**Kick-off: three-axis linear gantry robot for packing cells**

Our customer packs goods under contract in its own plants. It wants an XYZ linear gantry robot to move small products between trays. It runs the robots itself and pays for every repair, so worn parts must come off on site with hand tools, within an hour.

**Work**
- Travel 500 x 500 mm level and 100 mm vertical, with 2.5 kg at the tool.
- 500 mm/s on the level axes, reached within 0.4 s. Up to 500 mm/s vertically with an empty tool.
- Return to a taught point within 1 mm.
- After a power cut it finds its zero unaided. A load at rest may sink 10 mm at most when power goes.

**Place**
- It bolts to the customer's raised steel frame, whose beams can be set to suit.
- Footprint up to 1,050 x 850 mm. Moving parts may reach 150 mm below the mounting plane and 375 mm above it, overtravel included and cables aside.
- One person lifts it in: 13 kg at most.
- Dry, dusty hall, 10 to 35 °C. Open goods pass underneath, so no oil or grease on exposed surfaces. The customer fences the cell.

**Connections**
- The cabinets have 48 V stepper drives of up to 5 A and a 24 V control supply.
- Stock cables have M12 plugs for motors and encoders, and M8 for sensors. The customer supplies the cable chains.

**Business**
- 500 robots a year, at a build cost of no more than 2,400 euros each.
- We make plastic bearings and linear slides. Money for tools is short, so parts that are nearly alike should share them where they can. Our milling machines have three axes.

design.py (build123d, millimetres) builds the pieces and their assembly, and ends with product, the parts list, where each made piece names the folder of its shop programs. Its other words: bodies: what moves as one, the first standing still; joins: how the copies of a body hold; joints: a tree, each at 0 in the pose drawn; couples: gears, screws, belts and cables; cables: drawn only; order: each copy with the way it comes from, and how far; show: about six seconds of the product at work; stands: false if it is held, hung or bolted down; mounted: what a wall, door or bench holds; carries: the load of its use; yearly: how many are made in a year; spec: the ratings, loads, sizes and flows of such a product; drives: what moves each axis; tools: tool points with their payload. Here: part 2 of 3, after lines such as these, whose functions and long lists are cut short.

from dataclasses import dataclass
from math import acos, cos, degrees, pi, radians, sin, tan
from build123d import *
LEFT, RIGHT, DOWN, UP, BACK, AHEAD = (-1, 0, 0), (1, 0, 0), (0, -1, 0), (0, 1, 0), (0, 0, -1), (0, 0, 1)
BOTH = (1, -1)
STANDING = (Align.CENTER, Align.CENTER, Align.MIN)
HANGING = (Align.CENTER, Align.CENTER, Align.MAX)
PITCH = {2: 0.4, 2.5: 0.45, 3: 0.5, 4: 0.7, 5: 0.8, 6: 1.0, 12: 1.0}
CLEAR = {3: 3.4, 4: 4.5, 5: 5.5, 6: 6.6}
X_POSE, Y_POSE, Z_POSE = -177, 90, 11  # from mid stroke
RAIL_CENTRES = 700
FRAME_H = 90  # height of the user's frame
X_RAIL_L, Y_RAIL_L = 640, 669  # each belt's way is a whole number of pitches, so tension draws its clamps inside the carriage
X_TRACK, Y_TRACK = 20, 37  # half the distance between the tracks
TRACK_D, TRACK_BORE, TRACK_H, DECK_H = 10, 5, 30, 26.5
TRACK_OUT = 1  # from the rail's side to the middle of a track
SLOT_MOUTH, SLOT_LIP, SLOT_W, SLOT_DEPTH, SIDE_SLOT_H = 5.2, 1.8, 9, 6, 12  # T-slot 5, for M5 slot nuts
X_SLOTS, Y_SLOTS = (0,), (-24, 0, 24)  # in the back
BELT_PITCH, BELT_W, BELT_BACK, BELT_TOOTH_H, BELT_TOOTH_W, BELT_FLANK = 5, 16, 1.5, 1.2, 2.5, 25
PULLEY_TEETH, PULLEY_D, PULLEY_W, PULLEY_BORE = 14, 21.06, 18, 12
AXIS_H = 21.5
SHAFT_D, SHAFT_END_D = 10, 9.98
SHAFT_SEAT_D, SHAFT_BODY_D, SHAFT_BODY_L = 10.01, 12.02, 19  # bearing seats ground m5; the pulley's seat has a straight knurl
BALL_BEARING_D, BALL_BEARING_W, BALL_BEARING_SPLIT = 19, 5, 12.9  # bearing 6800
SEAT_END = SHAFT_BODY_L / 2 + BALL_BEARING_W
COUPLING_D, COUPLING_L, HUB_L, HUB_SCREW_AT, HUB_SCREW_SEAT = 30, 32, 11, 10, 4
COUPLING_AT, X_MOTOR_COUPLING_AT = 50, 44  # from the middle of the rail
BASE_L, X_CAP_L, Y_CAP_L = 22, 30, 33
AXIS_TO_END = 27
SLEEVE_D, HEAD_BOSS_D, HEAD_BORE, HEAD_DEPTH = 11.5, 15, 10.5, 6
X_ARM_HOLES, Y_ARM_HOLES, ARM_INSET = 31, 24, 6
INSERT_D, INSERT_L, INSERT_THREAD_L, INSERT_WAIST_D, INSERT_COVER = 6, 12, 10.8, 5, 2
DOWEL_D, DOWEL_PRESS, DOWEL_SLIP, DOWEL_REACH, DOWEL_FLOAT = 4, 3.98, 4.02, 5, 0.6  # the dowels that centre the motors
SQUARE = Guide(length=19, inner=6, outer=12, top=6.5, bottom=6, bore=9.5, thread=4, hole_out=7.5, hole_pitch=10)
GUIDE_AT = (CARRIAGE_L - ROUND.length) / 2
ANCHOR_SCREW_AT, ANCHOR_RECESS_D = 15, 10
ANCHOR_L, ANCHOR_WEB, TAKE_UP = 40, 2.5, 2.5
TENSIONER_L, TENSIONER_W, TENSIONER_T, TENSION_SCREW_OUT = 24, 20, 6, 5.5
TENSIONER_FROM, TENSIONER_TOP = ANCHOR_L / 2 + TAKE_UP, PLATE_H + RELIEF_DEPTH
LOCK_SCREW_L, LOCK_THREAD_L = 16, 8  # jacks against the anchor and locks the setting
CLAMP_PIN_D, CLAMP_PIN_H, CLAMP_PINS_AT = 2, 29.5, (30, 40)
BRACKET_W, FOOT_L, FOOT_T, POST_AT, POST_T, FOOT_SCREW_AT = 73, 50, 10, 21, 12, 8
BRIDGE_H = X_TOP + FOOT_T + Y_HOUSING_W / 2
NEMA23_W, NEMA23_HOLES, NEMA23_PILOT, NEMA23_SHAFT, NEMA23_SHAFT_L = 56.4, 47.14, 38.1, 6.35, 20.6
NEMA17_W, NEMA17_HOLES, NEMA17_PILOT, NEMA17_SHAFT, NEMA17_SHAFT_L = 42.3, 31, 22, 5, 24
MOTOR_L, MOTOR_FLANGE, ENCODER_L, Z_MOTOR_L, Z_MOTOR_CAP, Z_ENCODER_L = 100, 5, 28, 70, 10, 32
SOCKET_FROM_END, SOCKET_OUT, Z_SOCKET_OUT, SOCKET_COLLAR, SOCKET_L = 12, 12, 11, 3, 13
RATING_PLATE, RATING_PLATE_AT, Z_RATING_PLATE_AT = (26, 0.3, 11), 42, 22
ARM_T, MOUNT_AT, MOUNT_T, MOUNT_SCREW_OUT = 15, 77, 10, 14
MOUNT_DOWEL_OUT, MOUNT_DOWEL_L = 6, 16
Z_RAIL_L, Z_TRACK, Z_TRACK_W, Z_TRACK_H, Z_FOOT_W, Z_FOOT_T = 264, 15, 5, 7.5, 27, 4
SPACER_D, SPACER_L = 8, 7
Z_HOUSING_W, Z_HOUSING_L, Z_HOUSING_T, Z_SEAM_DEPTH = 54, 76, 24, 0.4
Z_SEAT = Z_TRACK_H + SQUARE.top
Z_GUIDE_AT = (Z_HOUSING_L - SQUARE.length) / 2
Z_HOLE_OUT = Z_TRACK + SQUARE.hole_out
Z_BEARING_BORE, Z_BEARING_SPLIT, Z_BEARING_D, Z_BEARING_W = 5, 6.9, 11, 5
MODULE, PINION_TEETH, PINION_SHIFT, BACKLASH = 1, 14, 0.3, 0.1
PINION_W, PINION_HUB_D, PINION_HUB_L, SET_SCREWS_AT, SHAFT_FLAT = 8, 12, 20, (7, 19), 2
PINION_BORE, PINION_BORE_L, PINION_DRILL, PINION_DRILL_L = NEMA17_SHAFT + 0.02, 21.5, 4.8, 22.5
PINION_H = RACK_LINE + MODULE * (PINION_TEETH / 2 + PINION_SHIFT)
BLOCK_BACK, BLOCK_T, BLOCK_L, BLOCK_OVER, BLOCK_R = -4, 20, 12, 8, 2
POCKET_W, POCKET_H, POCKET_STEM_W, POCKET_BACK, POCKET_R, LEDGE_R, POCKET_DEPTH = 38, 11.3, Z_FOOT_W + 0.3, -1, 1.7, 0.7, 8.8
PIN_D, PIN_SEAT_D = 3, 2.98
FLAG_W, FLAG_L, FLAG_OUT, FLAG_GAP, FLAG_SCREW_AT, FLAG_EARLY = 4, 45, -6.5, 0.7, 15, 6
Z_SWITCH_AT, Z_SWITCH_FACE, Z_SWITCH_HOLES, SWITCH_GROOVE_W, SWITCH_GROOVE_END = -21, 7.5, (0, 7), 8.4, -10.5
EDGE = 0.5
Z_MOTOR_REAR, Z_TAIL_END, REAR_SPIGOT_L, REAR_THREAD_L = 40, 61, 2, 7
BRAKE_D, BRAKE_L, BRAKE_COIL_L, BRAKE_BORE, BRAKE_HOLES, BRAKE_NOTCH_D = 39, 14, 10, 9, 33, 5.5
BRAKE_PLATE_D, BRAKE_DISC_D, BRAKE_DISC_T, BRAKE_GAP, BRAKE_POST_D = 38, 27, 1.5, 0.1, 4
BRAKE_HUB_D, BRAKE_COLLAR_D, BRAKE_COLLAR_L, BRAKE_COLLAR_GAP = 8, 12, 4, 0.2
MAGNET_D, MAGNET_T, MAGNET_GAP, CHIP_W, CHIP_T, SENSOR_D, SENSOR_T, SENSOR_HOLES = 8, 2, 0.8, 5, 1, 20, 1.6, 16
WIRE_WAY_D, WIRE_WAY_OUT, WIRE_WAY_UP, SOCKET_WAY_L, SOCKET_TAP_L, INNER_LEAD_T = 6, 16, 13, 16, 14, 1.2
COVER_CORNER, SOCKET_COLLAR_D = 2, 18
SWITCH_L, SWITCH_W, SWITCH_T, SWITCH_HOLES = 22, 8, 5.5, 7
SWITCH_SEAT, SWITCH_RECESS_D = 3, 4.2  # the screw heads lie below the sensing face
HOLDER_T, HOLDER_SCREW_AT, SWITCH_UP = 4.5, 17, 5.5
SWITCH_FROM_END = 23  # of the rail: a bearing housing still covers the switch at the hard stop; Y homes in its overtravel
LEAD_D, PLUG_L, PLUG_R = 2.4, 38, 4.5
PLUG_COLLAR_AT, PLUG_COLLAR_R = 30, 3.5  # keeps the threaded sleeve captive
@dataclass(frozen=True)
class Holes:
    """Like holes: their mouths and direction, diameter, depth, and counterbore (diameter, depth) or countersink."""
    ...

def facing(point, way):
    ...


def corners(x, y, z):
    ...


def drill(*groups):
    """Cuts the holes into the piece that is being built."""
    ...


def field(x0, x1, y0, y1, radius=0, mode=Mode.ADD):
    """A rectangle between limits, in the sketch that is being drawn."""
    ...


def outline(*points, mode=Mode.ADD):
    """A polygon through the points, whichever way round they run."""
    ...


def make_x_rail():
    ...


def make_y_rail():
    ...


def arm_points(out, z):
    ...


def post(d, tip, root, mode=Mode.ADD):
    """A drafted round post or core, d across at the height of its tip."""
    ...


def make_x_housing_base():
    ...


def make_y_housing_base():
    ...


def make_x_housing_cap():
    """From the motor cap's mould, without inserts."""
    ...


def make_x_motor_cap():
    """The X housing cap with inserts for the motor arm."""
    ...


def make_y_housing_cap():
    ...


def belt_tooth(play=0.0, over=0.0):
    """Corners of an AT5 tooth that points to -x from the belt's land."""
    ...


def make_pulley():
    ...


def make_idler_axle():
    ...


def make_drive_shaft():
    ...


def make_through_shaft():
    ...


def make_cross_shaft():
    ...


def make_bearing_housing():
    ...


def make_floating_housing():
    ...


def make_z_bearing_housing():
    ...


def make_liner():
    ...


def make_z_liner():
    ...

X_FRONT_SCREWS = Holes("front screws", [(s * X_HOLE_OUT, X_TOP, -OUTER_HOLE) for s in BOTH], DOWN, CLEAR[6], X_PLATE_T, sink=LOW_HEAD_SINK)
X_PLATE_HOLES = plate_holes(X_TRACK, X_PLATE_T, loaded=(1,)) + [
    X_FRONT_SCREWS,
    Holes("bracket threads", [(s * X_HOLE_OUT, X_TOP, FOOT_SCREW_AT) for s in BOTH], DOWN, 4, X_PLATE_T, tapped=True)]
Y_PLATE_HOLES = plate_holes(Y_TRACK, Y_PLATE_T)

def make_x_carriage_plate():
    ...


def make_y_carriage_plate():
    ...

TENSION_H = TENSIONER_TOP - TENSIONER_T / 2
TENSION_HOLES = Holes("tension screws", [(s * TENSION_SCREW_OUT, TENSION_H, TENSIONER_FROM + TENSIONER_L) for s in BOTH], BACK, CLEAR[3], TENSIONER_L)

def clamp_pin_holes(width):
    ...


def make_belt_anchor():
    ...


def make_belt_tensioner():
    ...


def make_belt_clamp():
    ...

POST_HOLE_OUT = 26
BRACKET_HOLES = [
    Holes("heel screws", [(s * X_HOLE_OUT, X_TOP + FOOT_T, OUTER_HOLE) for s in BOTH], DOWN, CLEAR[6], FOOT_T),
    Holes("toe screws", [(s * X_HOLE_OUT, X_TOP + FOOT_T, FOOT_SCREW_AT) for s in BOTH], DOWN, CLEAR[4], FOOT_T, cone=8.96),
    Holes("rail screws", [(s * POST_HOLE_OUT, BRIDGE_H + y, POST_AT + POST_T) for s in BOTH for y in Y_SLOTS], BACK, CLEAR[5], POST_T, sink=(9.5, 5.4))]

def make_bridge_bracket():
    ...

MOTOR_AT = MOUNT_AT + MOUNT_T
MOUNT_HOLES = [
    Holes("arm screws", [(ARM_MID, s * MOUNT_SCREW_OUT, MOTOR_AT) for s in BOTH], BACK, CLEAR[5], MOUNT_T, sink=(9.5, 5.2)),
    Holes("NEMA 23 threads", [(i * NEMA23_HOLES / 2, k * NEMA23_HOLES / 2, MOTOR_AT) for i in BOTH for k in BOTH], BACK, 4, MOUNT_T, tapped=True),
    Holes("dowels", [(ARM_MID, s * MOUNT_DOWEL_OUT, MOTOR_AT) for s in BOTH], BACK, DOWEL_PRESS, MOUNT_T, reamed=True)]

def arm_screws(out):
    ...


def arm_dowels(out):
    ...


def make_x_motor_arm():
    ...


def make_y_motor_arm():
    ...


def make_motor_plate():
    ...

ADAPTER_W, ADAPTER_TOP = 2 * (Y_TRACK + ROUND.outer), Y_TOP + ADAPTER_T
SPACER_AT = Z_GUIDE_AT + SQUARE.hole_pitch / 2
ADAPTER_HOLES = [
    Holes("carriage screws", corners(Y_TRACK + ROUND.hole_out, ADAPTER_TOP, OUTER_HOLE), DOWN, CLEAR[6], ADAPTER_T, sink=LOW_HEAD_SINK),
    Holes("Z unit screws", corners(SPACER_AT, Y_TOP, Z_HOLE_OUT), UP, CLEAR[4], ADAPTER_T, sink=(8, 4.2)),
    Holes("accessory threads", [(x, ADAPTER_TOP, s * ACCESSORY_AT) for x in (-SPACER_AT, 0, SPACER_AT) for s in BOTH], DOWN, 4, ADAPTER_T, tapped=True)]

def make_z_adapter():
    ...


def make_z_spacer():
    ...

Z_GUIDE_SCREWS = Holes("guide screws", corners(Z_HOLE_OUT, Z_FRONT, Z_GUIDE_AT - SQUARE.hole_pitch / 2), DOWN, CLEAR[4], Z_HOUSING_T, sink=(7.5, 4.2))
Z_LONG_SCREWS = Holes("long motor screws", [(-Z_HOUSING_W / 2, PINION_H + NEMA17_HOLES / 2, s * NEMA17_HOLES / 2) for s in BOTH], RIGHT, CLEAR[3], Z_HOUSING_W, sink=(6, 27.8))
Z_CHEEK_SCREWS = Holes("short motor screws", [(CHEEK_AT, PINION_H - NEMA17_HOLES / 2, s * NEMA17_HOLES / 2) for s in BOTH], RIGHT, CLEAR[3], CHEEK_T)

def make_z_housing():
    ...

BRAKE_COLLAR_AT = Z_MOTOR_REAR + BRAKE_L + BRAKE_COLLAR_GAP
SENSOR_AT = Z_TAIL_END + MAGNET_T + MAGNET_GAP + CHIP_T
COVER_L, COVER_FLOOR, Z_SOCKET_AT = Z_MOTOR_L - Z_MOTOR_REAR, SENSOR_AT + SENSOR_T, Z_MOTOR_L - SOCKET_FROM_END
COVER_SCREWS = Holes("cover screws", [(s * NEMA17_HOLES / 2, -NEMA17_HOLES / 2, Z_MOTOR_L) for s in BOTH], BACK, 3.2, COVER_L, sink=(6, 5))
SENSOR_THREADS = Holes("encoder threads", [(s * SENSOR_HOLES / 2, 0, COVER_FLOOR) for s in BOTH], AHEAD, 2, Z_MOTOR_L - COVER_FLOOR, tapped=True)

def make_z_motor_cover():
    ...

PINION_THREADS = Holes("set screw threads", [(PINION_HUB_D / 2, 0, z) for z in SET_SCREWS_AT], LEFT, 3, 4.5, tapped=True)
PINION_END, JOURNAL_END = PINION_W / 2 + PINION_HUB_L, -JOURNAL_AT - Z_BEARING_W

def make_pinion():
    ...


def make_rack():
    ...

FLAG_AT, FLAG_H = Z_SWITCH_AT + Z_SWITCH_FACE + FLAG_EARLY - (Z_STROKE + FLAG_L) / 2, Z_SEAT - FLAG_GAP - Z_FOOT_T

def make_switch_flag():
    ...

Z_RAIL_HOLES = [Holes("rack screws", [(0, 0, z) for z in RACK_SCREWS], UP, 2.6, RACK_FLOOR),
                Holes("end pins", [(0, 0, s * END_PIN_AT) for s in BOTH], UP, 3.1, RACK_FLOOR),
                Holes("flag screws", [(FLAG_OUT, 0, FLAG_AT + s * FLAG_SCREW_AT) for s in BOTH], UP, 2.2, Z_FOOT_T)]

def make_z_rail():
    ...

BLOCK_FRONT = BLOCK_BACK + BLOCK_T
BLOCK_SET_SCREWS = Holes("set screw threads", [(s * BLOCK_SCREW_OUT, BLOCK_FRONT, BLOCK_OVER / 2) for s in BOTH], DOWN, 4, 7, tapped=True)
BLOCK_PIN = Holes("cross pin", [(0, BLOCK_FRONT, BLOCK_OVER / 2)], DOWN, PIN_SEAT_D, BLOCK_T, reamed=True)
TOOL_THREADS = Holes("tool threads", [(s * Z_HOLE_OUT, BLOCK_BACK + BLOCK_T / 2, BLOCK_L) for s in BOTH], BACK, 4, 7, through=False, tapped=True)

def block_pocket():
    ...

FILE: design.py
def make_block(*more):
    with BuildPart() as block:
        with BuildSketch():
            field(-Z_HOUSING_W / 2, Z_HOUSING_W / 2, BLOCK_BACK, BLOCK_FRONT, BLOCK_R)
        extrude(amount=BLOCK_L)
        extrude(block_pocket(), POCKET_DEPTH, mode=Mode.SUBTRACT)
        levels = block.edges().group_by(Axis.Z)
        chamfer(levels[0] + levels[-1], EDGE)
        drill(BLOCK_SET_SCREWS, BLOCK_PIN, *more)
    return block.part


def make_z_top_block():
    return make_block()


def make_tool_block():
    return make_block(TOOL_THREADS)


def make_switch_holder():
    """z = 0 lies on the rail's side, x runs along the slot."""
    with BuildPart() as holder:
        with BuildSketch():
            field(-SWITCH_L / 2, HOLDER_SCREW_AT + 7, -6, SWITCH_UP + SWITCH_W / 2, 1.5)
        extrude(amount=HOLDER_T, taper=1)
        with BuildSketch(Plane.XY.offset(HOLDER_T)):  # ledge under the switch
            field(-SWITCH_HOLES, SWITCH_HOLES, SWITCH_UP - SWITCH_W / 2 - 2, SWITCH_UP - SWITCH_W / 2, 0.5)
        extrude(amount=2, taper=1)
        with BuildSketch(Plane.XY.reverse()):  # key in the slot
            RectangleRounded(SWITCH_L - 4, SLOT_MOUTH - 0.3, 1)
            RectangleRounded(SWITCH_L - 7, SLOT_MOUTH - 2.7, 0.5, mode=Mode.SUBTRACT)
        extrude(amount=1.5)
        with Locations((HOLDER_SCREW_AT, 0)):
            post(CLEAR[5], 0, HOLDER_T, Mode.SUBTRACT)
        with Locations(*[(s * SWITCH_HOLES, SWITCH_UP) for s in BOTH]):
            post(1.6, 0, HOLDER_T, Mode.SUBTRACT)
    return holder.part


# ---------------------------------------------------------------- bought parts

def make_motor():
    relief = NEMA23_HOLES / 2 - 4.5
    with BuildPart() as motor:
        with BuildSketch():
            RectangleRounded(NEMA23_W, NEMA23_W, 4)
        extrude(amount=MOTOR_L)
        chamfer(motor.edges().group_by(Axis.Z)[-1], 1)
        for up, length in ((1, MOTOR_L - ENCODER_L), (-1, MOTOR_L)):
            with BuildSketch(Plane.XY.offset(MOTOR_FLANGE)):
                for s in BOTH:
                    field(s * relief, s * NEMA23_W, up * relief, up * NEMA23_W, 4.5)
            extrude(amount=length - MOTOR_FLANGE, mode=Mode.SUBTRACT)
        Cylinder(NEMA23_PILOT / 2, 1.6, align=HANGING)
        with GridLocations(NEMA23_HOLES, NEMA23_HOLES, 2, 2):
            Cylinder(2.5, MOTOR_FLANGE, align=STANDING, mode=Mode.SUBTRACT)
        with Locations(*socket_places(NEMA23_W, MOTOR_L, SOCKET_OUT)):
            Cylinder(SOCKET_COLLAR_D / 2, SOCKET_COLLAR + 1, align=HANGING)
            Cylinder(6, 8, align=HANGING, mode=Mode.SUBTRACT)
        motor_rooms(NEMA23_W, MOTOR_L, ENCODER_L, NEMA23_SHAFT, RATING_PLATE_AT)
    return motor.part


BRAKE_POINTS = [(p.position.X, p.position.Y) for p in PolarLocations(BRAKE_HOLES / 2, 3, 90)]
BRAKE_SCREWS = Holes("brake screws", [(x, y, Z_MOTOR_REAR + BRAKE_L) for x, y in BRAKE_POINTS], BACK, 3, BRAKE_L, sink=(BRAKE_NOTCH_D, BRAKE_L - BRAKE_COIL_L))
BRAKE_SET_SCREW = Holes("set screw thread", [(BRAKE_COLLAR_D / 2, 0, BRAKE_COLLAR_AT + BRAKE_COLLAR_L / 2)], LEFT, 3, BRAKE_COLLAR_D / 2 - SHAFT_FLAT + 0.5, tapped=True)
BRAKE_DISC_AT = Z_MOTOR_REAR + (BRAKE_COIL_L + BRAKE_L) / 2
REAR_THREADS = [Holes("rear threads", [(x, y, Z_MOTOR_REAR) for x, y, _ in screws.at], BACK, d, REAR_THREAD_L, through=False)
                for screws, d in ((BRAKE_SCREWS, 2.5), (COVER_SCREWS, 3))]


def make_z_motor():
    with BuildPart() as motor:
        for start, end, corner in ((0, Z_MOTOR_CAP, 3.5), (Z_MOTOR_CAP, Z_MOTOR_L - Z_ENCODER_L, 6), (Z_MOTOR_L - Z_ENCODER_L, Z_MOTOR_REAR, COVER_CORNER)):
            with BuildSketch(Plane.XY.offset(start)) as section:
                Rectangle(NEMA17_W, NEMA17_W)
                chamfer(section.vertices(), corner)
            extrude(amount=end - start)
        Cylinder(NEMA17_PILOT / 2, 2, align=HANGING)
        with GridLocations(NEMA17_HOLES, NEMA17_HOLES, 2, 2):
            Cylinder(1.5, 5, align=STANDING, mode=Mode.SUBTRACT)
        with Locations((0, 0, Z_MOTOR_REAR)):  # spigot that centres the brake
            Cylinder(BRAKE_BORE / 2 - 0.01, REAR_SPIGOT_L, align=STANDING)
        chamfer(motor.edges().sort_by(Axis.Z)[-1], 0.3)
        Hole(NEMA17_SHAFT / 2 + 0.02)
        drill(*REAR_THREADS)
        motor_rooms(NEMA17_W, Z_MOTOR_L, Z_ENCODER_L, NEMA17_SHAFT, Z_RATING_PLATE_AT)
    return motor.part


def make_z_brake():
    """Coil body, armature and end plate, drawn released. Without current its springs clamp the disc."""
    with BuildPart() as brake:
        with Locations((0, 0, Z_MOTOR_REAR)):
            Cylinder(BRAKE_D / 2, BRAKE_COIL_L, align=STANDING)
            Cylinder(BRAKE_PLATE_D / 2, BRAKE_L, align=STANDING)
            Hole(BRAKE_BORE / 2)
        with BuildSketch(Plane.XY.offset(BRAKE_DISC_AT)):
            Circle(BRAKE_D / 2)
            with PolarLocations(BRAKE_HOLES / 2, 3, -90):
                Circle(BRAKE_POST_D / 2, mode=Mode.SUBTRACT)
        extrude(amount=(BRAKE_DISC_T + BRAKE_GAP) / 2, both=True, mode=Mode.SUBTRACT)
        drill(BRAKE_SCREWS)
    return brake.part


def make_z_brake_disc():
    """The friction disc floats on the square of its hub; they are drawn as one"""
    with BuildPart() as disc:
        with BuildSketch(Plane.XZ):
            field(PINION_BORE / 2, BRAKE_DISC_D / 2, BRAKE_DISC_AT - BRAKE_DISC_T / 2, BRAKE_DISC_AT + BRAKE_DISC_T / 2)
            field(PINION_BORE / 2, BRAKE_HUB_D / 2, Z_MOTOR_REAR + BRAKE_COIL_L, BRAKE_COLLAR_AT)
            field(PINION_BORE / 2, BRAKE_COLLAR_D / 2, BRAKE_COLLAR_AT, BRAKE_COLLAR_AT + BRAKE_COLLAR_L)
        revolve(axis=Axis.Z)
        drill(BRAKE_SET_SCREW)
    return disc.part


def make_encoder_magnet():
    with BuildPart() as cap:
        with BuildSketch(Plane.XZ):
            field(0, MAGNET_D / 2, BRAKE_COLLAR_AT + BRAKE_COLLAR_L + BRAKE_COLLAR_GAP, Z_TAIL_END + MAGNET_T)
            field(0, NEMA17_SHAFT / 2 + 0.02, Z_MOTOR_REAR, Z_TAIL_END, mode=Mode.SUBTRACT)
        revolve(axis=Axis.Z)
    return cap.part


SENSOR_SCREWS = Holes("encoder screws", [(x, y, SENSOR_AT) for x, y, _ in SENSOR_THREADS.at], AHEAD, 2.2, SENSOR_T)


def make_z_encoder():
    with BuildPart() as encoder:
        with Locations((0, 0, SENSOR_AT)):
            Cylinder(SENSOR_D / 2, SENSOR_T, align=STANDING)
            Box(CHIP_W, CHIP_W, CHIP_T, align=HANGING)
        drill(SENSOR_SCREWS)
    return encoder.part


def socket_places(width, length, out):
    return [facing((s * out, width / 2 + SOCKET_COLLAR, length - SOCKET_FROM_END), UP) for s in BOTH]


def motor_rooms(width, length, encoder, shaft, plate_at):
    """Rating plate, and the room that the rotor turns in."""
    with Locations((0, width / 2, plate_at)):
        Box(*RATING_PLATE, align=(Align.CENTER, Align.MIN, Align.CENTER))
    Cylinder(shaft / 2 + 0.02, 2 * (length - encoder) + 1, mode=Mode.SUBTRACT)
    with Locations((0, 0, 9.9)):
        Cylinder(width / 4 + 0.3, length - encoder - 17.8, align=STANDING, mode=Mode.SUBTRACT)


def make_rotor(width, length, shaft, out, flat=0):
    with BuildPart() as rotor:
        with Locations((0, 0, -out)):
            Cylinder(shaft / 2, out + length, align=STANDING)
        chamfer(rotor.edges().sort_by(Axis.Z)[0], 0.4)
        with Locations((0, 0, 10)):
            Cylinder(width / 4, length - 18, align=STANDING)
        if flat:
            with Locations((flat + 1, 0, -out)):
                Box(2, shaft, out - 5, align=STANDING, mode=Mode.SUBTRACT)
    return rotor.part


def make_z_rotor():
    with BuildPart() as rotor:
        add(make_rotor(NEMA17_W, Z_MOTOR_L - Z_ENCODER_L, NEMA17_SHAFT, NEMA17_SHAFT_L, SHAFT_FLAT))
        Cylinder(NEMA17_SHAFT / 2, Z_TAIL_END, align=STANDING)  # rear shaft, with a flat for the brake's hub
        chamfer(rotor.edges().sort_by(Axis.Z)[-1], 0.3)
        with Locations((SHAFT_FLAT + 1, 0, BRAKE_COLLAR_AT)):
            Box(2, NEMA17_SHAFT, 2 * BRAKE_COLLAR_L, mode=Mode.SUBTRACT)
    return rotor.part


def make_socket(pins):
    """M12 connector, IEC 61076-2-101."""
    with BuildPart() as socket:
        with BuildSketch():
            RegularPolygon(7, 6, major_radius=False)
        extrude(amount=3.5)
        Cylinder(6, SOCKET_L, align=STANDING)
        Cylinder(6, 6, align=HANGING)
        chamfer(socket.edges().sort_by(Axis.Z)[-1], 0.5)
        with Locations((0, 0, 5)):
            Cylinder(4.3, SOCKET_L, align=STANDING, mode=Mode.SUBTRACT)
            Cylinder(0.45, 5, align=STANDING)
            with PolarLocations(2.6, pins - 1):
                Cylinder(0.45, 5, align=STANDING)
    return socket.part


def jaw_section(angle, places):
    with BuildSketch() as jaws:
        with Locations(*[Rotation(0, 0, a) for a in places]):
            outline((0, 0), *[(COUPLING_D, s * COUPLING_D * tan(radians(angle / 2))) for s in BOTH])
        Circle(COUPLING_D / 2, mode=Mode.INTERSECT)
        Circle(7, mode=Mode.SUBTRACT)
    return jaws.sketch


def make_hub(bore):
    with BuildPart() as hub:
        Cylinder(COUPLING_D / 2, HUB_L, align=STANDING)
        Hole(bore / 2)
        chamfer(hub.edges().group_by(Axis.Z)[0], 0.5)
        extrude(Plane.XY.offset(HUB_L) * jaw_section(50, (90, 270)), COUPLING_L - 2 * HUB_L - 1)
        with Locations((COUPLING_D / 4, 0)):
            Box(COUPLING_D / 2, 1.2, HUB_L, align=STANDING, mode=Mode.SUBTRACT)
        with Locations(facing((HUB_SCREW_AT, HUB_SCREW_SEAT, HUB_L / 2), UP)):
            Cylinder(3.1, COUPLING_D, align=STANDING, mode=Mode.SUBTRACT)
            Cylinder(CLEAR[3] / 2, HUB_SCREW_SEAT, align=HANGING, mode=Mode.SUBTRACT)
            Cylinder(1.5, COUPLING_D, align=HANGING, mode=Mode.SUBTRACT)
    return hub.part


def make_spider():
    with BuildPart() as spider:
        with BuildSketch():
            Circle(COUPLING_D / 2 - 0.2)
            add(jaw_section(50, (0, 90, 180, 270)), mode=Mode.SUBTRACT)
            Circle(4.5, mode=Mode.SUBTRACT)
        extrude(amount=COUPLING_L / 2 - HUB_L, both=True)
    return spider.part


def make_belt(span, carriage):
    # The belt is open and ends in its two clamps; it is drawn closed and without teeth round the pulleys
    first, last = (int((s * (span / 2 - PULLEY_D / 2) - carriage) / BELT_PITCH) for s in (-1, 1))
    teeth = [carriage + (k + 0.5) * BELT_PITCH for k in range(first, last)]
    with BuildPart() as belt:
        with BuildSketch(Plane.YZ):
            with Locations((AXIS_H, 0)):
                SlotCenterToCenter(span, PULLEY_D + 2 * BELT_BACK, rotation=90)
                SlotCenterToCenter(span, PULLEY_D, rotation=90, mode=Mode.SUBTRACT)
                with Locations(*[Location((s * PULLEY_D / 2, z), 90 - 90 * s) for s in BOTH for z in teeth]):
                    outline(*belt_tooth(over=0.2))
        extrude(amount=BELT_W / 2, both=True)
    return belt.part


def make_ring(bore, outside, width, edge=0.0):
    with BuildPart() as ring:
        Cylinder(outside / 2, width, align=STANDING)
        Hole(bore / 2)
        if edge:
            chamfer(ring.edges().filter_by(GeomType.CIRCLE).filter_by(lambda e: abs(e.radius - edge / 2) < 0.01), 0.3)
    return ring.part


def insert_blank():
    """Two knurled collars and a waist, without the thread."""
    r, waist, third = INSERT_D / 2, INSERT_WAIST_D / 2, INSERT_L / 3
    with BuildPart() as blank:
        with BuildSketch(Plane.XZ):
            field(0, r, -INSERT_L, 0)
            field(waist, r, -2 * third, -third, mode=Mode.SUBTRACT)
        revolve(axis=Axis.Z)
    return blank.part


def make_insert():
    with BuildPart() as insert:
        add(insert_blank())
        Cylinder(2, INSERT_THREAD_L, align=HANGING, mode=Mode.SUBTRACT)
    return insert.part


def make_pin(d, length):
    with BuildPart() as pin:
        Cylinder(d / 2, length, align=STANDING)
        chamfer(pin.edges().filter_by(GeomType.CIRCLE), d / 10)
    return pin.part


def make_slot_nut():
    with BuildPart() as nut:
        Box(12, SLOT_W - 0.6, 3.8, align=HANGING)
        chamfer(nut.edges().filter_by(Axis.X), 0.4)
        Hole(2.5)
        with Locations((4.3, 0, SLOT_LIP - SLOT_DEPTH + 1.2)):  # sprung ball, which keeps the nut where it is set
            Sphere(1.2)
    return nut.part


# Head diameter, head height and key of the screws
HEADS = {"cap": {2: (3.8, 2, 1.5), 2.5: (4.5, 2.5, 2), 3: (5.5, 3, 2.5), 4: (7, 4, 3), 5: (8.5, 5, 4), 6: (10, 6, 5)}, "low": {6: (10, 4, 4)}, "button": {5: (9.5, 2.75, 3)},
         "sunk": {4: (8.96, 0, 2.5)}, "set": {3: (3, 0, 1.5), 4: (4, 0, 2)}}


def make_screw(kind, d, length):
    across, height, key = HEADS[kind][d]
    r, head = d / 2, across / 2
    with BuildPart() as screw:
        with BuildSketch(Plane.XZ):
            with BuildLine():
                shank = [(0, height), (0, -length), (0.8 * r, -length), (r, 0.2 * r - length)]
                if kind == "button":
                    Polyline((0.42 * head, height), *shank, (r, 0), (head, 0), (head, 0.4))
                    RadiusArc((head, 0.4), (0.42 * head, height), -1.1 * head)
                elif kind == "sunk":
                    Polyline(*shank, (r, r - head), (head, 0), close=True)
                elif kind == "set":
                    Polyline(*shank, (r, 0), close=True)
                else:
                    Polyline(*shank, (r, 0), (head, 0), (head, height - d / 10), (head - d / 10, height), close=True)
            make_face()
        revolve(axis=Axis.Z)
        with BuildSketch(Plane.XY.offset(height)):
            RegularPolygon(key / 2, 6, major_radius=False)
        extrude(amount=-0.65 * key, mode=Mode.SUBTRACT)
    return screw.part


def make_forming_screw(length):
    """Blunt thread-forming screw for plastics, 2 across."""
    with BuildPart() as screw:
        with BuildSketch(Plane.XZ):
            outline((0, -length), (0.8, -length), (1, 0.2 - length), (1, 0), (1.9, 0), (1.9, 0.9), (1.3, 1.6), (0, 1.6))
        revolve(axis=Axis.Z)
        with Locations((0, 0, 1.6)), PolarLocations(0, 2, angular_range=180):
            Box(2.2, 0.5, 1, align=HANGING, mode=Mode.SUBTRACT)
    return screw.part


def make_switch(holes):
    with BuildPart() as switch:
        Box(SWITCH_L, SWITCH_W, SWITCH_T, align=STANDING)
        chamfer(switch.edges().filter_by(Axis.Z), 0.5)
        drill(Holes("screws", [(x, 0, SWITCH_T) for x in holes], BACK, 2.4, SWITCH_T, sink=(SWITCH_RECESS_D, SWITCH_T - SWITCH_SEAT)))
    return switch.part


def make_plug():
    """Moulded grip of an M8 plug; the lead enters at z = 0."""
    with BuildPart() as plug:
        with BuildSketch(Plane.XZ):
            outline((0, 0), (2.2, 0), (2.8, 8), (4.3, 11), (4.3, 26), (3, 26), (3, PLUG_COLLAR_AT), (PLUG_COLLAR_R, PLUG_COLLAR_AT),
                    (PLUG_COLLAR_R, PLUG_L - 5), (0, PLUG_L - 5))
        revolve(axis=Axis.Z)
    return plug.part


def make_plug_sleeve():
    with BuildPart() as sleeve:
        with BuildSketch(Plane.XZ):
            outline((3, 26), (PLUG_R, 26), (PLUG_R, 32), (4, 32), (4, PLUG_L), (PLUG_COLLAR_R, PLUG_L),
                    (PLUG_COLLAR_R, PLUG_COLLAR_AT), (3, PLUG_COLLAR_AT))
        revolve(axis=Axis.Z)
    return sleeve.part


def make_tag():
    with BuildPart() as tag:
        with BuildSketch():
            Circle(LEAD_D / 2 + 0.3)
            field(0, 18, -0.2, 0.2)
            Circle(LEAD_D / 2, mode=Mode.SUBTRACT)
        extrude(amount=6, both=True)
    return tag.part


# ---------------------------------------------------------------- places

def each(parents, children):
    return [p * c for p in parents for c in children]


HALF_TURN = Rotation(0, 180, 0)
SAME = Location()

# The three belt modules in the order left X, right X, Y; +z points to the drive end.
X_MODULES = [Plane((s * RAIL_CENTRES / 2, 0, FRAME_H), x_dir=LEFT, z_dir=(0, 1, 0)).location for s in (-1, 1)]
Y_MODULE = Plane((0, X_POSE + POST_AT, FRAME_H + BRIDGE_H), x_dir=(0, 0, -1), z_dir=LEFT).location
MODULES = [*X_MODULES, Y_MODULE]
TRACKS, RAIL_LENGTHS, CAP_LENGTHS = (X_TRACK, X_TRACK, Y_TRACK), (X_RAIL_L, X_RAIL_L, Y_RAIL_L), (X_CAP_L, X_CAP_L, Y_CAP_L)
CARRIAGES = [m * Pos(0, 0, z) for m, z in zip(MODULES, (X_POSE, X_POSE, -Y_POSE))]
SPANS = [rail + 2 * (BASE_L + cap - AXIS_TO_END) for rail, cap in zip(RAIL_LENGTHS, CAP_LENGTHS)]

# The six ends: the drive end, then the idler end of each module.
SEAMS = [m * turn * Pos(0, 0, rail / 2 + BASE_L) for m, rail in zip(MODULES, RAIL_LENGTHS) for turn in (SAME, HALF_TURN)]
SHAFTS = [seam * Plane((0, AXIS_H, CAP_LENGTHS[k // 2] - AXIS_TO_END), x_dir=AHEAD, z_dir=RIGHT if k < 4 else LEFT).location for k, seam in enumerate(SEAMS)]
INSERT_ENDS = {0: X_ARM_HOLES, 4: Y_ARM_HOLES, 5: Y_ARM_HOLES}
BALL_BEARINGS = each(SHAFTS, [Pos(0, 0, SHAFT_BODY_L / 2), Pos(0, 0, -SEAT_END)])
MOUNTS = [SHAFTS[0], SHAFTS[4]]
ARM_HOLES = (X_ARM_HOLES, Y_ARM_HOLES)
MOTORS = [MOUNTS[0] * Location((0, 0, MOTOR_AT), 180), MOUNTS[1] * Pos(0, 0, MOTOR_AT)]
COUPLINGS = [SHAFTS[0] * Location((0, 0, X_MOTOR_COUPLING_AT), 230), SHAFTS[4] * Location((0, 0, COUPLING_AT), 300),
             SHAFTS[0] * HALF_TURN * Location((0, 0, COUPLING_AT), 100), SHAFTS[2] * Location((0, 0, COUPLING_AT), 165)]
FAR_HUBS = each(COUPLINGS, [Pos(0, 0, COUPLING_L) * Rotation(0, 180, 90)])


def guide_places(track, at):
    return [Pos(s * track, 0, k * at) * (SAME if s > 0 else HALF_TURN) for s in BOTH for k in BOTH]


GUIDES = [c * Pos(0, TRACK_H, 0) * g for c, track in zip(CARRIAGES, TRACKS) for g in guide_places(track, GUIDE_AT)]
CLAMPS = each(CARRIAGES, [SAME, HALF_TURN])
CARRIAGE_SCREWS = each(CARRIAGES[:2], X_PLATE_HOLES[0].seats()) + each(CARRIAGES[2:], Y_PLATE_HOLES[0].seats()) + each(CARRIAGES[:2], X_FRONT_SCREWS.seats())
POST_SCREWS = each(CARRIAGES[:1], BRACKET_HOLES[2].seats()[3:]) + each(CARRIAGES[1:2], BRACKET_HOLES[2].seats()[:3])
POST_NUTS = [Y_MODULE * Plane((x, SLOT_LIP, s * (RAIL_CENTRES / 2 - POST_HOLE_OUT)), x_dir=AHEAD, z_dir=DOWN).location for s in BOTH for x in Y_SLOTS]
HOLDERS = [MODULES[k] * Plane((TRACKS[k] - TRACK_OUT, SIDE_SLOT_H, RAIL_LENGTHS[k] / 2 - SWITCH_FROM_END), x_dir=BACK, z_dir=RIGHT).location for k in (0, 2)]

Z_UNIT = CARRIAGES[2] * Plane((0, ADAPTER_TOP + SPACER_L - Z_TRACK_H + SQUARE.bottom, 0), x_dir=AHEAD, z_dir=LEFT).location
Z_SLIDE = Z_UNIT * Pos(0, 0, Z_POSE)
Z_GUIDES = each([Z_UNIT * Pos(0, Z_TRACK_H, 0)], guide_places(Z_TRACK, Z_GUIDE_AT))
Z_BLOCKS = [Z_SLIDE * turn * Pos(0, 0, Z_RAIL_L / 2 - BLOCK_OVER) for turn in (SAME, HALF_TURN)]

Z_MOTOR = Z_UNIT * Plane((Z_HOUSING_W / 2, PINION_H, 0), x_dir=UP, z_dir=RIGHT).location
Z_DEGREES = degrees(2 / (MODULE * PINION_TEETH))  # pinion angle for 1 mm
BELT_DEGREES = 360 / (BELT_PITCH * PULLEY_TEETH)  # pulley angle for 1 mm
Z_ROTOR = Z_MOTOR * Rotation(0, 0, -Z_POSE * Z_DEGREES)
PINION = Z_ROTOR * Pos(0, 0, -Z_HOUSING_W / 2)
Z_BEARING = Z_MOTOR * Pos(0, 0, JOURNAL_END - Z_HOUSING_W / 2)
SWITCHES = each(HOLDERS, [Pos(0, SWITCH_UP, HOLDER_T)]) + [Z_UNIT * Plane((FLAG_OUT, Z_SEAT + SWITCH_T, Z_SWITCH_AT), x_dir=BACK, z_dir=DOWN).location]

# Switch leads: points above the rails' underside, each with the way that the lead runs there.
# The X lead ends beside the rail, clear of the carriage
LEADS = [
    [((-378, 316, 26), (0, 0, 1)), ((-378, 316, 36), (0, 0, 1)), ((-368, 315, 45), (1, 0, 0)), ((-336, 313, 40), (1, 0, 0)), ((-310, 309, 36), (1, -0.2, -0.3)), ((-281, 278, 12), (0, -1, -0.4)),
     ((-293, 237, 6), (-0.6, -1, 0)), ((-312, 208, 5), (-0.2, -1, 0))],
    [((-276, -173, 40), (0.3, 0, -1)), ((-268, -172, 13), (0.3, 0, -1)), ((-230, -152, -54), (0.8, 0.1, -1)), ((-189, -149, -87), (1, -0.3, -0.1)),
     ((-163, -156, -88), (1, 0, 0)), ((-147, -141, -88), (0, 1, 0)), ((-165, -124, -88), (-1, 0.2, 0)), ((-203, -121, PLUG_R - FRAME_H), LEFT)],
    [((99, -238, 48), (0.2, -0.3, -1)), ((128, -226, -24), (0.5, 0.5, -1)), ((156, -194, -73), (1, 0.2, -0.8)), ((199, -201, -88), (1, 0, 0)),
     ((222, -181, -88), (0, 1, 0)), ((206, -153, -88), (-1, 0.7, 0)), ((169, -144, PLUG_R - FRAME_H), (-1, 0.1, 0))]]
# Flat leads under the Z motor's cover, in the motor's frame: windings, brake and encoder, each to the back of its socket
SOCKET_BACK = NEMA17_W / 2 + SOCKET_COLLAR - 6
COVER_LEADS = [
    [((16.5, 13.5, Z_MOTOR_REAR), AHEAD), ((16.5, 13.5, 52), AHEAD), ((12.5, SOCKET_BACK, Z_SOCKET_AT), (-0.7, 0.8, 0))],
    [((-15, 12.5, 43), (-0.3, 0.2, 1)), ((-16.5, 13.5, 52), AHEAD), ((-12.5, SOCKET_BACK, Z_SOCKET_AT), (0.7, 0.8, 0))],
    [((-6, 6, SENSOR_AT), BACK), ((-8, 11.5, 59), (-0.3, 1, -0.1)), ((-9.5, SOCKET_BACK, Z_SOCKET_AT), UP)]]
PLUGS = [Pos(0, 0, FRAME_H) * facing(*lead[-1]) for lead in LEADS]
TAGS = [Plane((-378, 316, FRAME_H + 31), x_dir=(-0.7, -1, 0), z_dir=(0, 0, 1)).location, Plane((-268, -172, FRAME_H + 13), x_dir=(-1, 0, -0.3), z_dir=(0.3, 0, -1)).location]


def point(place, x=0, y=0, z=0):
    return [round(v, 3) for v in (place * Pos(x, y, z)).position]


def heading(place, way=AHEAD):
    return [round(a - b, 3) for a, b in zip(point(place, *way), point(place))]


if __name__ == "__main__":
    x_rail, x_base, y_base = make_x_rail(), make_x_housing_base(), make_y_housing_base()
    x_cap, y_cap = make_x_housing_cap(), make_y_housing_cap()
    pulley, idler_axle, drive_shaft = make_pulley(), make_idler_axle(), make_drive_shaft()
    inner_ring = make_ring(SHAFT_D, BALL_BEARING_SPLIT, BALL_BEARING_W, SHAFT_D)
    outer_ring = make_ring(BALL_BEARING_SPLIT + 0.4, BALL_BEARING_D, BALL_BEARING_W, BALL_BEARING_D)
    x_belt, x_plate = make_belt(SPANS[0], X_POSE), make_x_carriage_plate()
    guide, floating_guide, z_guide = make_bearing_housing(), make_floating_housing(), make_z_bearing_housing()
    liner, z_liner, spacer = make_liner(), make_z_liner(), make_z_spacer()
    anchor, tensioner, belt_clamp = make_belt_anchor(), make_belt_tensioner(), make_belt_clamp()
    bracket, motor_plate = make_bridge_bracket(), make_motor_plate()
    motor, rotor = make_motor(), make_rotor(NEMA23_W, MOTOR_L - ENCODER_L, NEMA23_SHAFT, NEMA23_SHAFT_L)
    sockets = each(MOTORS, socket_places(NEMA23_W, MOTOR_L, SOCKET_OUT)) + each([Z_MOTOR], socket_places(NEMA17_W, Z_MOTOR_L, Z_SOCKET_OUT))
    power_socket, encoder_socket = make_socket(5), make_socket(8)
    hub, motor_hub, spider = make_hub(SHAFT_D), make_hub(NEMA23_SHAFT), make_spider()
    holder, switch, plug, sleeve, tag = make_switch_holder(), make_switch([s * SWITCH_HOLES for s in BOTH]), make_plug(), make_plug_sleeve(), make_tag()
    insert, slot_nut, end_pin = make_insert(), make_slot_nut(), make_pin(PIN_D, BLOCK_T)
    arm_dowel, plate_dowel = make_pin(DOWEL_D, ARM_T + DOWEL_REACH), make_pin(DOWEL_D, MOUNT_DOWEL_L)
    m2x6, m3x12, m3x30, m3x35, m4x12, m4x20, m4x30 = (make_screw("cap", d, n) for d, n in ((2, 6), (3, 12), (3, 30), (3, 35), (4, 12), (4, 20), (4, 30)))
    m5x12, m5x16, m6x30, m6x60 = (make_screw("cap", d, n) for d, n in ((5, 12), (5, 16), (6, 30), (6, 60)))
    low16, low25, button8, button10 = make_screw("low", 6, 16), make_screw("low", 6, 25), make_screw("button", 5, 8), make_screw("button", 5, 10)
    spring_pin = make_ring(0.6 * CLAMP_PIN_D, CLAMP_PIN_D, TENSIONER_W)  # as fitted, its slit closed
    sunk4, set4, lock_screw = make_screw("sunk", 4, 16), make_screw("set", 4, 6), make_screw("set", 3, LOCK_SCREW_L)
    forming_screw, m2x8, set3 = make_forming_screw(7), make_screw("cap", 2, 8), make_screw("set", 3, 4)
    brake_screw, m2x5 = make_screw("cap", 2.5, 16), make_screw("cap", 2, 5)

    assembly = Compound(children=[
        *[p * x_rail for p in X_MODULES],  # X rail
        Y_MODULE * make_y_rail(),  # Y rail-1
        *[p * x_base for p in SEAMS[:4]],  # X housing base
        *[p * y_base for p in SEAMS[4:]],  # Y housing base
        SEAMS[0] * make_x_motor_cap(),  # X motor cap-1
        *[p * x_cap for p in SEAMS[1:4]],  # X housing cap
        *[p * y_cap for p in SEAMS[4:]],  # Y housing cap
        *[p * Pos(s * TRACKS[k // 2], TRACK_H, CAP_LENGTHS[k // 2] - HEAD_DEPTH) * m6x60 for k, p in enumerate(SEAMS) for s in BOTH],  # Housing screw
        *[p * pulley for p in SHAFTS],  # Pulley
        SHAFTS[0] * make_through_shaft(),  # Through shaft-1
        *[p * drive_shaft for p in SHAFTS[2::2]],  # Drive shaft
        *[p * idler_axle for p in SHAFTS[1::2]],  # Idler axle
        *[p * inner_ring for p in BALL_BEARINGS],  # Inner ring
        *[p * outer_ring for p in BALL_BEARINGS],  # Outer ring
        *[p * x_belt for p in X_MODULES],  # X belt
        Y_MODULE * make_belt(SPANS[2], -Y_POSE),  # Y belt-1
        *[p * x_plate for p in CARRIAGES[:2]],  # X carriage plate
        CARRIAGES[2] * make_y_carriage_plate(),  # Y carriage plate-1
        *[p * guide for p in GUIDES[:4] + GUIDES[8:]],  # Bearing housing
        *[p * floating_guide for p in GUIDES[4:8]],  # Floating housing
        *[p * liner for p in GUIDES],  # Liner
        *[p * low16 for p in CARRIAGE_SCREWS],  # Carriage screw
        *[p * anchor for p in CARRIAGES],  # Belt anchor
        *[p * tensioner for p in CLAMPS],  # Belt tensioner
        *[p * belt_clamp for p in CLAMPS],  # Belt clamp
        *[p * facing(at, LEFT) * spring_pin for p in CLAMPS for at in clamp_pin_holes(TENSIONER_W).at],  # Clamp pin
        *[p * m3x35 for p in each(CLAMPS, TENSION_HOLES.seats())],  # Tension screw
        *[p * Pos(0, TENSION_H, ANCHOR_L / 2 + LOCK_SCREW_L) * lock_screw for p in CLAMPS],  # Lock screw
        *[p * facing((0, TENSIONER_TOP + ANCHOR_WEB, ANCHOR_SCREW_AT), UP) * button8 for p in CLAMPS],  # Anchor screw
        *[p * bracket for p in CARRIAGES[:2]],  # Bridge bracket
        *[p * m6x30 for p in each(CARRIAGES[:2], BRACKET_HOLES[0].seats())],  # Heel screw
        *[p * sunk4 for p in each(CARRIAGES[:2], BRACKET_HOLES[1].seats())],  # Toe screw
        *[p * m5x12 for p in POST_SCREWS],  # Bridge screw
        *[p * slot_nut for p in POST_NUTS + each(HOLDERS, [Pos(HOLDER_SCREW_AT, 0, -SLOT_LIP)])],  # Slot nut
        SHAFTS[2] * Pos(0, 0, RAIL_CENTRES / 2) * make_cross_shaft(),  # Cross shaft-1
        *[p * hub for p in COUPLINGS + FAR_HUBS[2:]],  # Coupling hub
        *[p * motor_hub for p in FAR_HUBS[:2]],  # Motor hub
        *[p * Pos(0, 0, COUPLING_L / 2) * spider for p in COUPLINGS],  # Spider
        *[p * facing((HUB_SCREW_AT, HUB_SCREW_SEAT, HUB_L / 2), UP) * m3x12 for p in COUPLINGS + FAR_HUBS[2:] + FAR_HUBS[:2]],  # Hub screw
        *[SEAMS[k] * Pos(at) * insert for k, out in INSERT_ENDS.items() for at in arm_points(out, CAP_LENGTHS[k // 2])],  # Insert
        MOUNTS[0] * make_x_motor_arm(),  # X motor arm-1
        MOUNTS[1] * make_y_motor_arm(),  # Y motor arm-1
        *[p * seat * m4x20 for p, out in zip(MOUNTS, ARM_HOLES) for seat in arm_screws(out).seats()],  # Arm screw
        *[p * facing(at, LEFT) * arm_dowel for p, out in zip(MOUNTS, ARM_HOLES) for at in arm_dowels(out).at],  # Arm dowel
        *[p * motor_plate for p in MOUNTS],  # Motor plate
        *[p * facing(at, BACK) * plate_dowel for p in MOUNTS for at in MOUNT_HOLES[2].at],  # Plate dowel
        *[p * m5x16 for p in each(MOUNTS, MOUNT_HOLES[0].seats())],  # Plate screw
        *[p * motor for p in MOTORS],  # Motor
        *[p * rotor for p in MOTORS],  # Rotor
        *[p * Pos(0, 0, MOTOR_FLANGE) * m4x12 for p in each(MOUNTS, MOUNT_HOLES[1].seats())],  # Flange screw
        CARRIAGES[2] * make_z_adapter(),  # Z adapter-1
        *[p * low25 for p in each(CARRIAGES[2:], ADAPTER_HOLES[0].seats())],  # Adapter screw
        *[p * m4x20 for p in each(CARRIAGES[2:], ADAPTER_HOLES[1].seats())],  # Spacer screw
        *[CARRIAGES[2] * facing(at, DOWN) * spacer for at in corners(SPACER_AT, ADAPTER_TOP, Z_HOLE_OUT)],  # Z spacer
        *[p * z_guide for p in Z_GUIDES],  # Z bearing housing
        *[p * z_liner for p in Z_GUIDES],  # Z liner
        Z_UNIT * make_z_housing(),  # Z housing-1
        *[Z_UNIT * p * m4x30 for p in Z_GUIDE_SCREWS.seats()],  # Z guide screw
        Z_MOTOR * make_z_motor(),  # Z motor-1
        Z_ROTOR * make_z_rotor(),  # Z rotor-1
        Z_MOTOR * make_z_brake(),  # Z brake-1
        Z_ROTOR * make_z_brake_disc(),  # Z brake disc-1
        *[Z_MOTOR * p * brake_screw for p in BRAKE_SCREWS.seats()],  # Brake screw
        Z_ROTOR * BRAKE_SET_SCREW.seats()[0] * set3,  # Brake hub screw-1
        Z_ROTOR * make_encoder_magnet(),  # Encoder magnet-1
        Z_MOTOR * make_z_encoder(),  # Z encoder-1
        *[Z_MOTOR * p * m2x5 for p in SENSOR_SCREWS.seats()],  # Encoder screw
        Z_MOTOR * make_z_motor_cover(),  # Z motor cover-1
        *[Z_MOTOR * p * m3x30 for p in COVER_SCREWS.seats()],  # Cover screw
        *[Z_UNIT * p * m3x30 for p in Z_LONG_SCREWS.seats()],  # Z long screw
        *[Z_UNIT * p * m3x12 for p in Z_CHEEK_SCREWS.seats()],  # Z cheek screw
        PINION * make_pinion(),  # Pinion-1
        *[PINION * p * set3 for p in PINION_THREADS.seats()],  # Pinion screw
        Z_BEARING * make_ring(Z_BEARING_BORE, Z_BEARING_SPLIT, Z_BEARING_W, Z_BEARING_BORE),  # Z inner ring-1
        Z_BEARING * make_ring(Z_BEARING_SPLIT + 0.4, Z_BEARING_D, Z_BEARING_W, Z_BEARING_D),  # Z outer ring-1
        Z_SLIDE * make_z_rail(),  # Z rail-1
        Z_SLIDE * make_rack(),  # Rack-1
        *[Z_SLIDE * p * forming_screw for p in Z_RAIL_HOLES[0].seats()],  # Rack screw
        Z_SLIDE * Pos(FLAG_OUT, Z_FOOT_T, FLAG_AT) * make_switch_flag(),  # Switch flag-1
        *[Z_SLIDE * p * m2x8 for p in Z_RAIL_HOLES[2].seats()],  # Flag screw
        Z_BLOCKS[0] * make_z_top_block(),  # Z top block-1
        Z_BLOCKS[1] * make_tool_block(),  # Tool block-1
        *[p * facing(BLOCK_PIN.at[0], DOWN) * end_pin for p in Z_BLOCKS],  # End pin
        *[p * set4 for p in each(Z_BLOCKS, BLOCK_SET_SCREWS.seats())],  # Block screw
        *[p * power_socket for p in sockets[::2]],  # Power socket
        *[p * encoder_socket for p in sockets[1:4:2]],  # Encoder socket
        sockets[5] * make_socket(12),  # Z encoder socket-1
        *[p * holder for p in HOLDERS],  # Switch holder
        *[p * Pos(HOLDER_SCREW_AT, 0, HOLDER_T) * button10 for p in HOLDERS],  # Holder screw
        *[p * switch for p in SWITCHES[:2]],  # Home switch
        SWITCHES[2] * make_switch(Z_SWITCH_HOLES),  # Z home switch-1
        *[p * Pos(s * SWITCH_HOLES, 0, SWITCH_SEAT) * forming_screw for p in SWITCHES[:2] for s in BOTH],  # Switch screw
        *[SWITCHES[2] * Pos(x, 0, SWITCH_SEAT) * m2x6 for x in Z_SWITCH_HOLES],  # Z switch screw
        *[p * plug for p in PLUGS],  # Plug
        *[p * sleeve for p in PLUGS],  # Plug sleeve
        *[p * tag for p in TAGS],  # Lead tag
    ])


# ---------------------------------------------------------------- the product

def copies(name, first, last=None):
    return [f"{name}-{k}" for k in range(first, (last or first) + 1)]


def batch(name, k, size):
    """The copies of the k-th set (from 0) of that size."""
    return copies(name, k * size + 1, (k + 1) * size)


def put(names, way=None, travel=30):
    step = {"put": [names] if isinstance(names, str) else names}
    return {**step, "from": list(way), "travel": travel} if way else step


def group(name, *steps):
    return {"group": name, "steps": list(steps)}


def thread(d, start, end, male=False):
    return {"male": male, "d": d, "pitch": PITCH.get(d, 1), "from": list(start), "to": list(end)}


def socket_threads(*motor):
    return [thread(12, point(p), point(p, z=-8)) for p in socket_places(*motor)]


def hole_threads(*groups):
    return [thread(h.d, point(facing(p, h.way)), point(facing(p, h.way), z=h.depth)) for h in groups for p in h.at]


RAILS = ["X rail-1", "X rail-2", "Y rail-1"]
BELTS = ["X belt-1", "X belt-2", "Y belt-1"]
PLATES = ["X carriage plate-1", "X carriage plate-2", "Y carriage plate-1"]
ARMS = ["X motor arm-1", "Y motor arm-1"]
BASES = copies("X housing base", 1, 4) + copies("Y housing base", 1, 2)
CAPS = ["X motor cap-1"] + copies("X housing cap", 1, 3) + copies("Y housing cap", 1, 2)
INSERTS = {end: batch("Insert", n, 4) for n, end in enumerate(INSERT_ENDS)}
AXLES = ["Through shaft-1", "Idler axle-1", "Drive shaft-1", "Idler axle-2", "Drive shaft-2", "Idler axle-3"]
GUIDE_NAMES = copies("Bearing housing", 1, 4) + copies("Floating housing", 1, 4) + copies("Bearing housing", 5, 8) + copies("Z bearing housing", 1, 4)
LINERS = copies("Liner", 1, 12) + copies("Z liner", 1, 4)
HUBS = copies("Coupling hub", 1, 6) + copies("Motor hub", 1, 2)
HUB_PLACES = COUPLINGS + FAR_HUBS[2:] + FAR_HUBS[:2]
HUB_SHAFTS = ["Through shaft-1", "Drive shaft-2", "Through shaft-1", "Drive shaft-1", "Cross shaft-1", "Cross shaft-1", "Rotor-1", "Rotor-2"]


def spindle(end):
    return [AXLES[end], f"Pulley-{end + 1}", *batch("Inner ring", end, 2)]


def carriage_screws(k):
    return batch("Carriage screw", k, 4) + (batch("Carriage screw", 6 + k, 2) if k < 2 else [])


def carriage(k):
    return [PLATES[k], f"Belt anchor-{k + 1}", *GUIDE_NAMES[4 * k:4 * k + 4], *carriage_screws(k),
            *(c for n in ("Liner", "Clamp pin", "Tension screw") for c in batch(n, k, 4)),
            *(c for n in ("Belt tensioner", "Belt clamp", "Anchor screw", "Lock screw") for c in batch(n, k, 2))]


def lined_guide_steps(n, place, way, travel=30):
    return [group(f"guide {n + 1}", put(GUIDE_NAMES[n]), put(LINERS[n], heading(place), 35)), put(f"@guide {n + 1}", way, travel)]


def carriage_steps(k):
    up, down = heading(MODULES[k], UP), heading(MODULES[k], DOWN)
    steps = [put(PLATES[k]), put(f"Belt anchor-{k + 1}", down), put(batch("Anchor screw", k, 2), up)]
    for n in range(4 * k, 4 * k + 4):
        steps += lined_guide_steps(n, GUIDES[n], down)
    # The screws are snugged here and tightened once the carriage is on its rail, which lines the housings up.
    return steps + [put(carriage_screws(k), up)]


def belt_end_steps(n):
    side, down, out = (heading(CLAMPS[n], way) for way in (RIGHT, DOWN, AHEAD))
    return [group(f"clamp {n + 1}", put(f"Belt tensioner-{n + 1}"), put(f"Belt clamp-{n + 1}", down), put(batch("Clamp pin", n, 2), side)),
            put(f"@clamp {n + 1}", out, 35), put(batch("Tension screw", n, 2), out, 40), put(f"Lock screw-{n + 1}", out, 40)]


def spindle_steps(end):
    place = SHAFTS[end]
    steps = [put(AXLES[end]), put(f"Pulley-{end + 1}", heading(place), 90)]
    return steps + [put([f"Inner ring-{2 * end + n}", f"Outer ring-{2 * end + n}"], heading(place, way), 70) for n, way in ((1, AHEAD), (2, BACK))]


def cap_steps(end):
    out = heading(SEAMS[end])
    if end not in INSERTS:
        return [put(CAPS[end], out, 40)]
    return [group(f"cap {end + 1}", put(CAPS[end]), put(INSERTS[end], out)), put(f"@cap {end + 1}", out, 40)]


def module_steps(k):
    along, against, ends = heading(MODULES[k]), heading(MODULES[k], BACK), (2 * k, 2 * k + 1)
    steps = [put(RAILS[k]), group(f"carriage {k + 1}", *carriage_steps(k)), put(f"@carriage {k + 1}", against, 320)]
    if k == 0:
        steps.append(put("Slot nut-7", along, 60))
    if k == 2:
        steps += [put(copies("Slot nut", 1, 3) + ["Slot nut-8"], along, 80), put(copies("Slot nut", 4, 6), against)]
    for end in ends:
        steps += [put(BASES[end], heading(SEAMS[end])), group(f"spindle {end + 1}", *spindle_steps(end)), put(f"@spindle {end + 1}", heading(SEAMS[end]))]
    steps.append({"put": [BELTS[k]], "in_place": "threaded"})
    for end in ends:
        steps += [*cap_steps(end), put(batch("Housing screw", end, 2), heading(SEAMS[end]), 80), *belt_end_steps(end)]
    if k != 1:
        n, out = k // 2, heading(HOLDERS[k // 2])
        steps += [put(f"Switch holder-{n + 1}", out), put(f"Holder screw-{n + 1}", out),
                  put(f"Home switch-{n + 1}", out), put(batch("Switch screw", n, 2), out)]
    return steps


def hub_steps(n):
    return [put(HUBS[n], heading(HUB_PLACES[n])), put(f"Hub screw-{n + 1}", heading(HUB_PLACES[n], UP), 20)]


def motor_steps(n):
    out, side = heading(MOUNTS[n]), heading(MOUNTS[n], RIGHT)
    return [*hub_steps(n), put(f"Spider-{n + 1}", out),
            group(f"arm {n + 1}", put(ARMS[n]), put(batch("Arm dowel", n, 2), side)), put(f"@arm {n + 1}", side), put(batch("Arm screw", n, 4), side),
            group(f"plate {n + 1}", put(f"Motor plate-{n + 1}"), put(batch("Plate dowel", n, 2), out)), put(f"@plate {n + 1}", out), put(batch("Plate screw", n, 2), out),
            group(f"motor {n + 1}", put([f"Motor-{n + 1}", f"Rotor-{n + 1}"]), put([f"Power socket-{n + 1}", f"Encoder socket-{n + 1}"], heading(MOTORS[n], UP)), *hub_steps(6 + n)),
            put(f"@motor {n + 1}", out, 50), *flange_screw_steps(n)]


def flange_screw_steps(n):
    """The screws are laid into the reliefs along the motor's edges."""
    return [{"put": [name], "path": [heading(MOUNTS[n], (0, 0, 20)), heading(MOUNTS[n], (x, y, 0))]}
            for name, (x, y, _) in zip(batch("Flange screw", n, 4), MOUNT_HOLES[1].at)]


def z_unit_steps():
    front, rear, left, right, up, down = (heading(Z_UNIT, way) for way in (UP, DOWN, RIGHT, LEFT, AHEAD, BACK))
    steps = [put("Z housing-1"), put("Z home switch-1", rear), put(copies("Z switch screw", 1, 2), rear),
             group("Z motor", put(["Z motor-1", "Z rotor-1"]), put(["Z brake-1", "Z brake disc-1"], left), put(copies("Brake screw", 1, 3), left),
                   put("Brake hub screw-1", heading(Z_ROTOR, RIGHT)), put("Encoder magnet-1", left),
                   group("Z cover", put("Z motor cover-1"), put("Z encoder-1", right, 40), put(copies("Encoder screw", 1, 2), right, 40),
                         put(["Power socket-3", "Z encoder socket-1"], up)),
                   put("@Z cover", left), put(copies("Cover screw", 1, 2), left, 40),
                   group("pinion", put("Pinion-1"), put(["Z inner ring-1", "Z outer ring-1"], right)), put("@pinion", right),
                   put(copies("Pinion screw", 1, 2), heading(PINION, RIGHT))),
             put("@Z motor", left, 50), put(copies("Z long screw", 1, 2) + copies("Z cheek screw", 1, 2), right, 70)]
    rail = [put("Z rail-1"), put("Switch flag-1", front), put("Rack-1", front), put(copies("Rack screw", 1, 3) + copies("Flag screw", 1, 2), rear)]
    for n, place in enumerate(Z_GUIDES):
        rail += lined_guide_steps(12 + n, place, down if n % 2 else up, 150)
    return steps + [
        group("Z rail", *rail), {"put": ["@Z rail"], "path": [heading(Z_UNIT, (-3, 0, 0)), heading(Z_UNIT, (0, -40, 0))]},
        put(copies("Z guide screw", 1, 4), front, 40), put("Z top block-1", up), put("Tool block-1", down),
        put(copies("End pin", 1, 2), front), put(copies("Block screw", 1, 4), front),
        put(copies("Z spacer", 1, 4), rear), put("Z adapter-1", rear), put(copies("Spacer screw", 1, 4), rear)]


def hinge(name, on, place, axis):
    return {"name": name, "type": "hinge", "on": on, "moves": name, "at": point(place), "axis": axis}


def slide(name, on, moves, place, axis, stroke, pose):
    return {"name": name, "type": "slide", "on": on, "moves": moves, "at": point(place), "axis": axis, "range": [-stroke / 2 - pose, stroke / 2 - pose]}


def lead(k, body, end):
    start = [body, point(SWITCHES[k], end * SWITCH_L / 2, 0, SWITCH_T / 2), heading(SWITCHES[k], (end, 0, 0))]
    return {"d": LEAD_D, "finish": "#9a9c9e plastic", "through": [start] + [[body, [x, y, z + FRAME_H], list(way)] for (x, y, z), way in LEADS[k]]}


def cover_lead(way):
    return {"d": INNER_LEAD_T, "finish": "#9a9c9e plastic", "through": [["cross slide", point(Z_MOTOR, *at), heading(Z_MOTOR, along)] for at, along in way]}


HARD_ANODISED, SILVER, BLACK_ANODISED, BLACK_PLASTIC = "#625e55 anodised aluminium", "aluminium", "#2e3237 anodised aluminium", "#33373c plastic"
MADE = {
    ("aluminium 6063-T6", HARD_ANODISED): ["X rail", "Y rail"],
    ("aluminium 6063-T6", "#8f8d83 anodised aluminium"): ["Z rail"],
    ("aluminium 6063-T6", SILVER): ["X carriage plate", "Y carriage plate"],
    ("aluminium 6063-T6", BLACK_ANODISED): ["Bridge bracket"],
    ("aluminium 6061-T6", SILVER): ["Pulley", "Belt anchor", "Belt tensioner", "Belt clamp", "X motor arm", "Y motor arm", "Motor plate", "Z adapter", "Z spacer"],
    ("aluminium 6061-T6", BLACK_ANODISED): ["Z housing", "Z motor cover", "Z top block", "Tool block"],
    ("PA6-GF30", BLACK_PLASTIC): ["X housing base", "Y housing base", "X housing cap", "X motor cap", "Y housing cap", "Switch holder"],
    ("stainless steel 303", "stainless steel"): ["Through shaft", "Drive shaft", "Idler axle", "Cross shaft", "Pinion"],
    ("mild steel S235", "blackened steel"): ["Switch flag"],
    ("zinc", "zinc"): ["Bearing housing", "Floating housing", "Z bearing housing"],
    ("acetal (POM)", "#25272a plastic"): ["Liner", "Z liner"],
    ("acetal (POM)", "white plastic"): ["Rack"]}
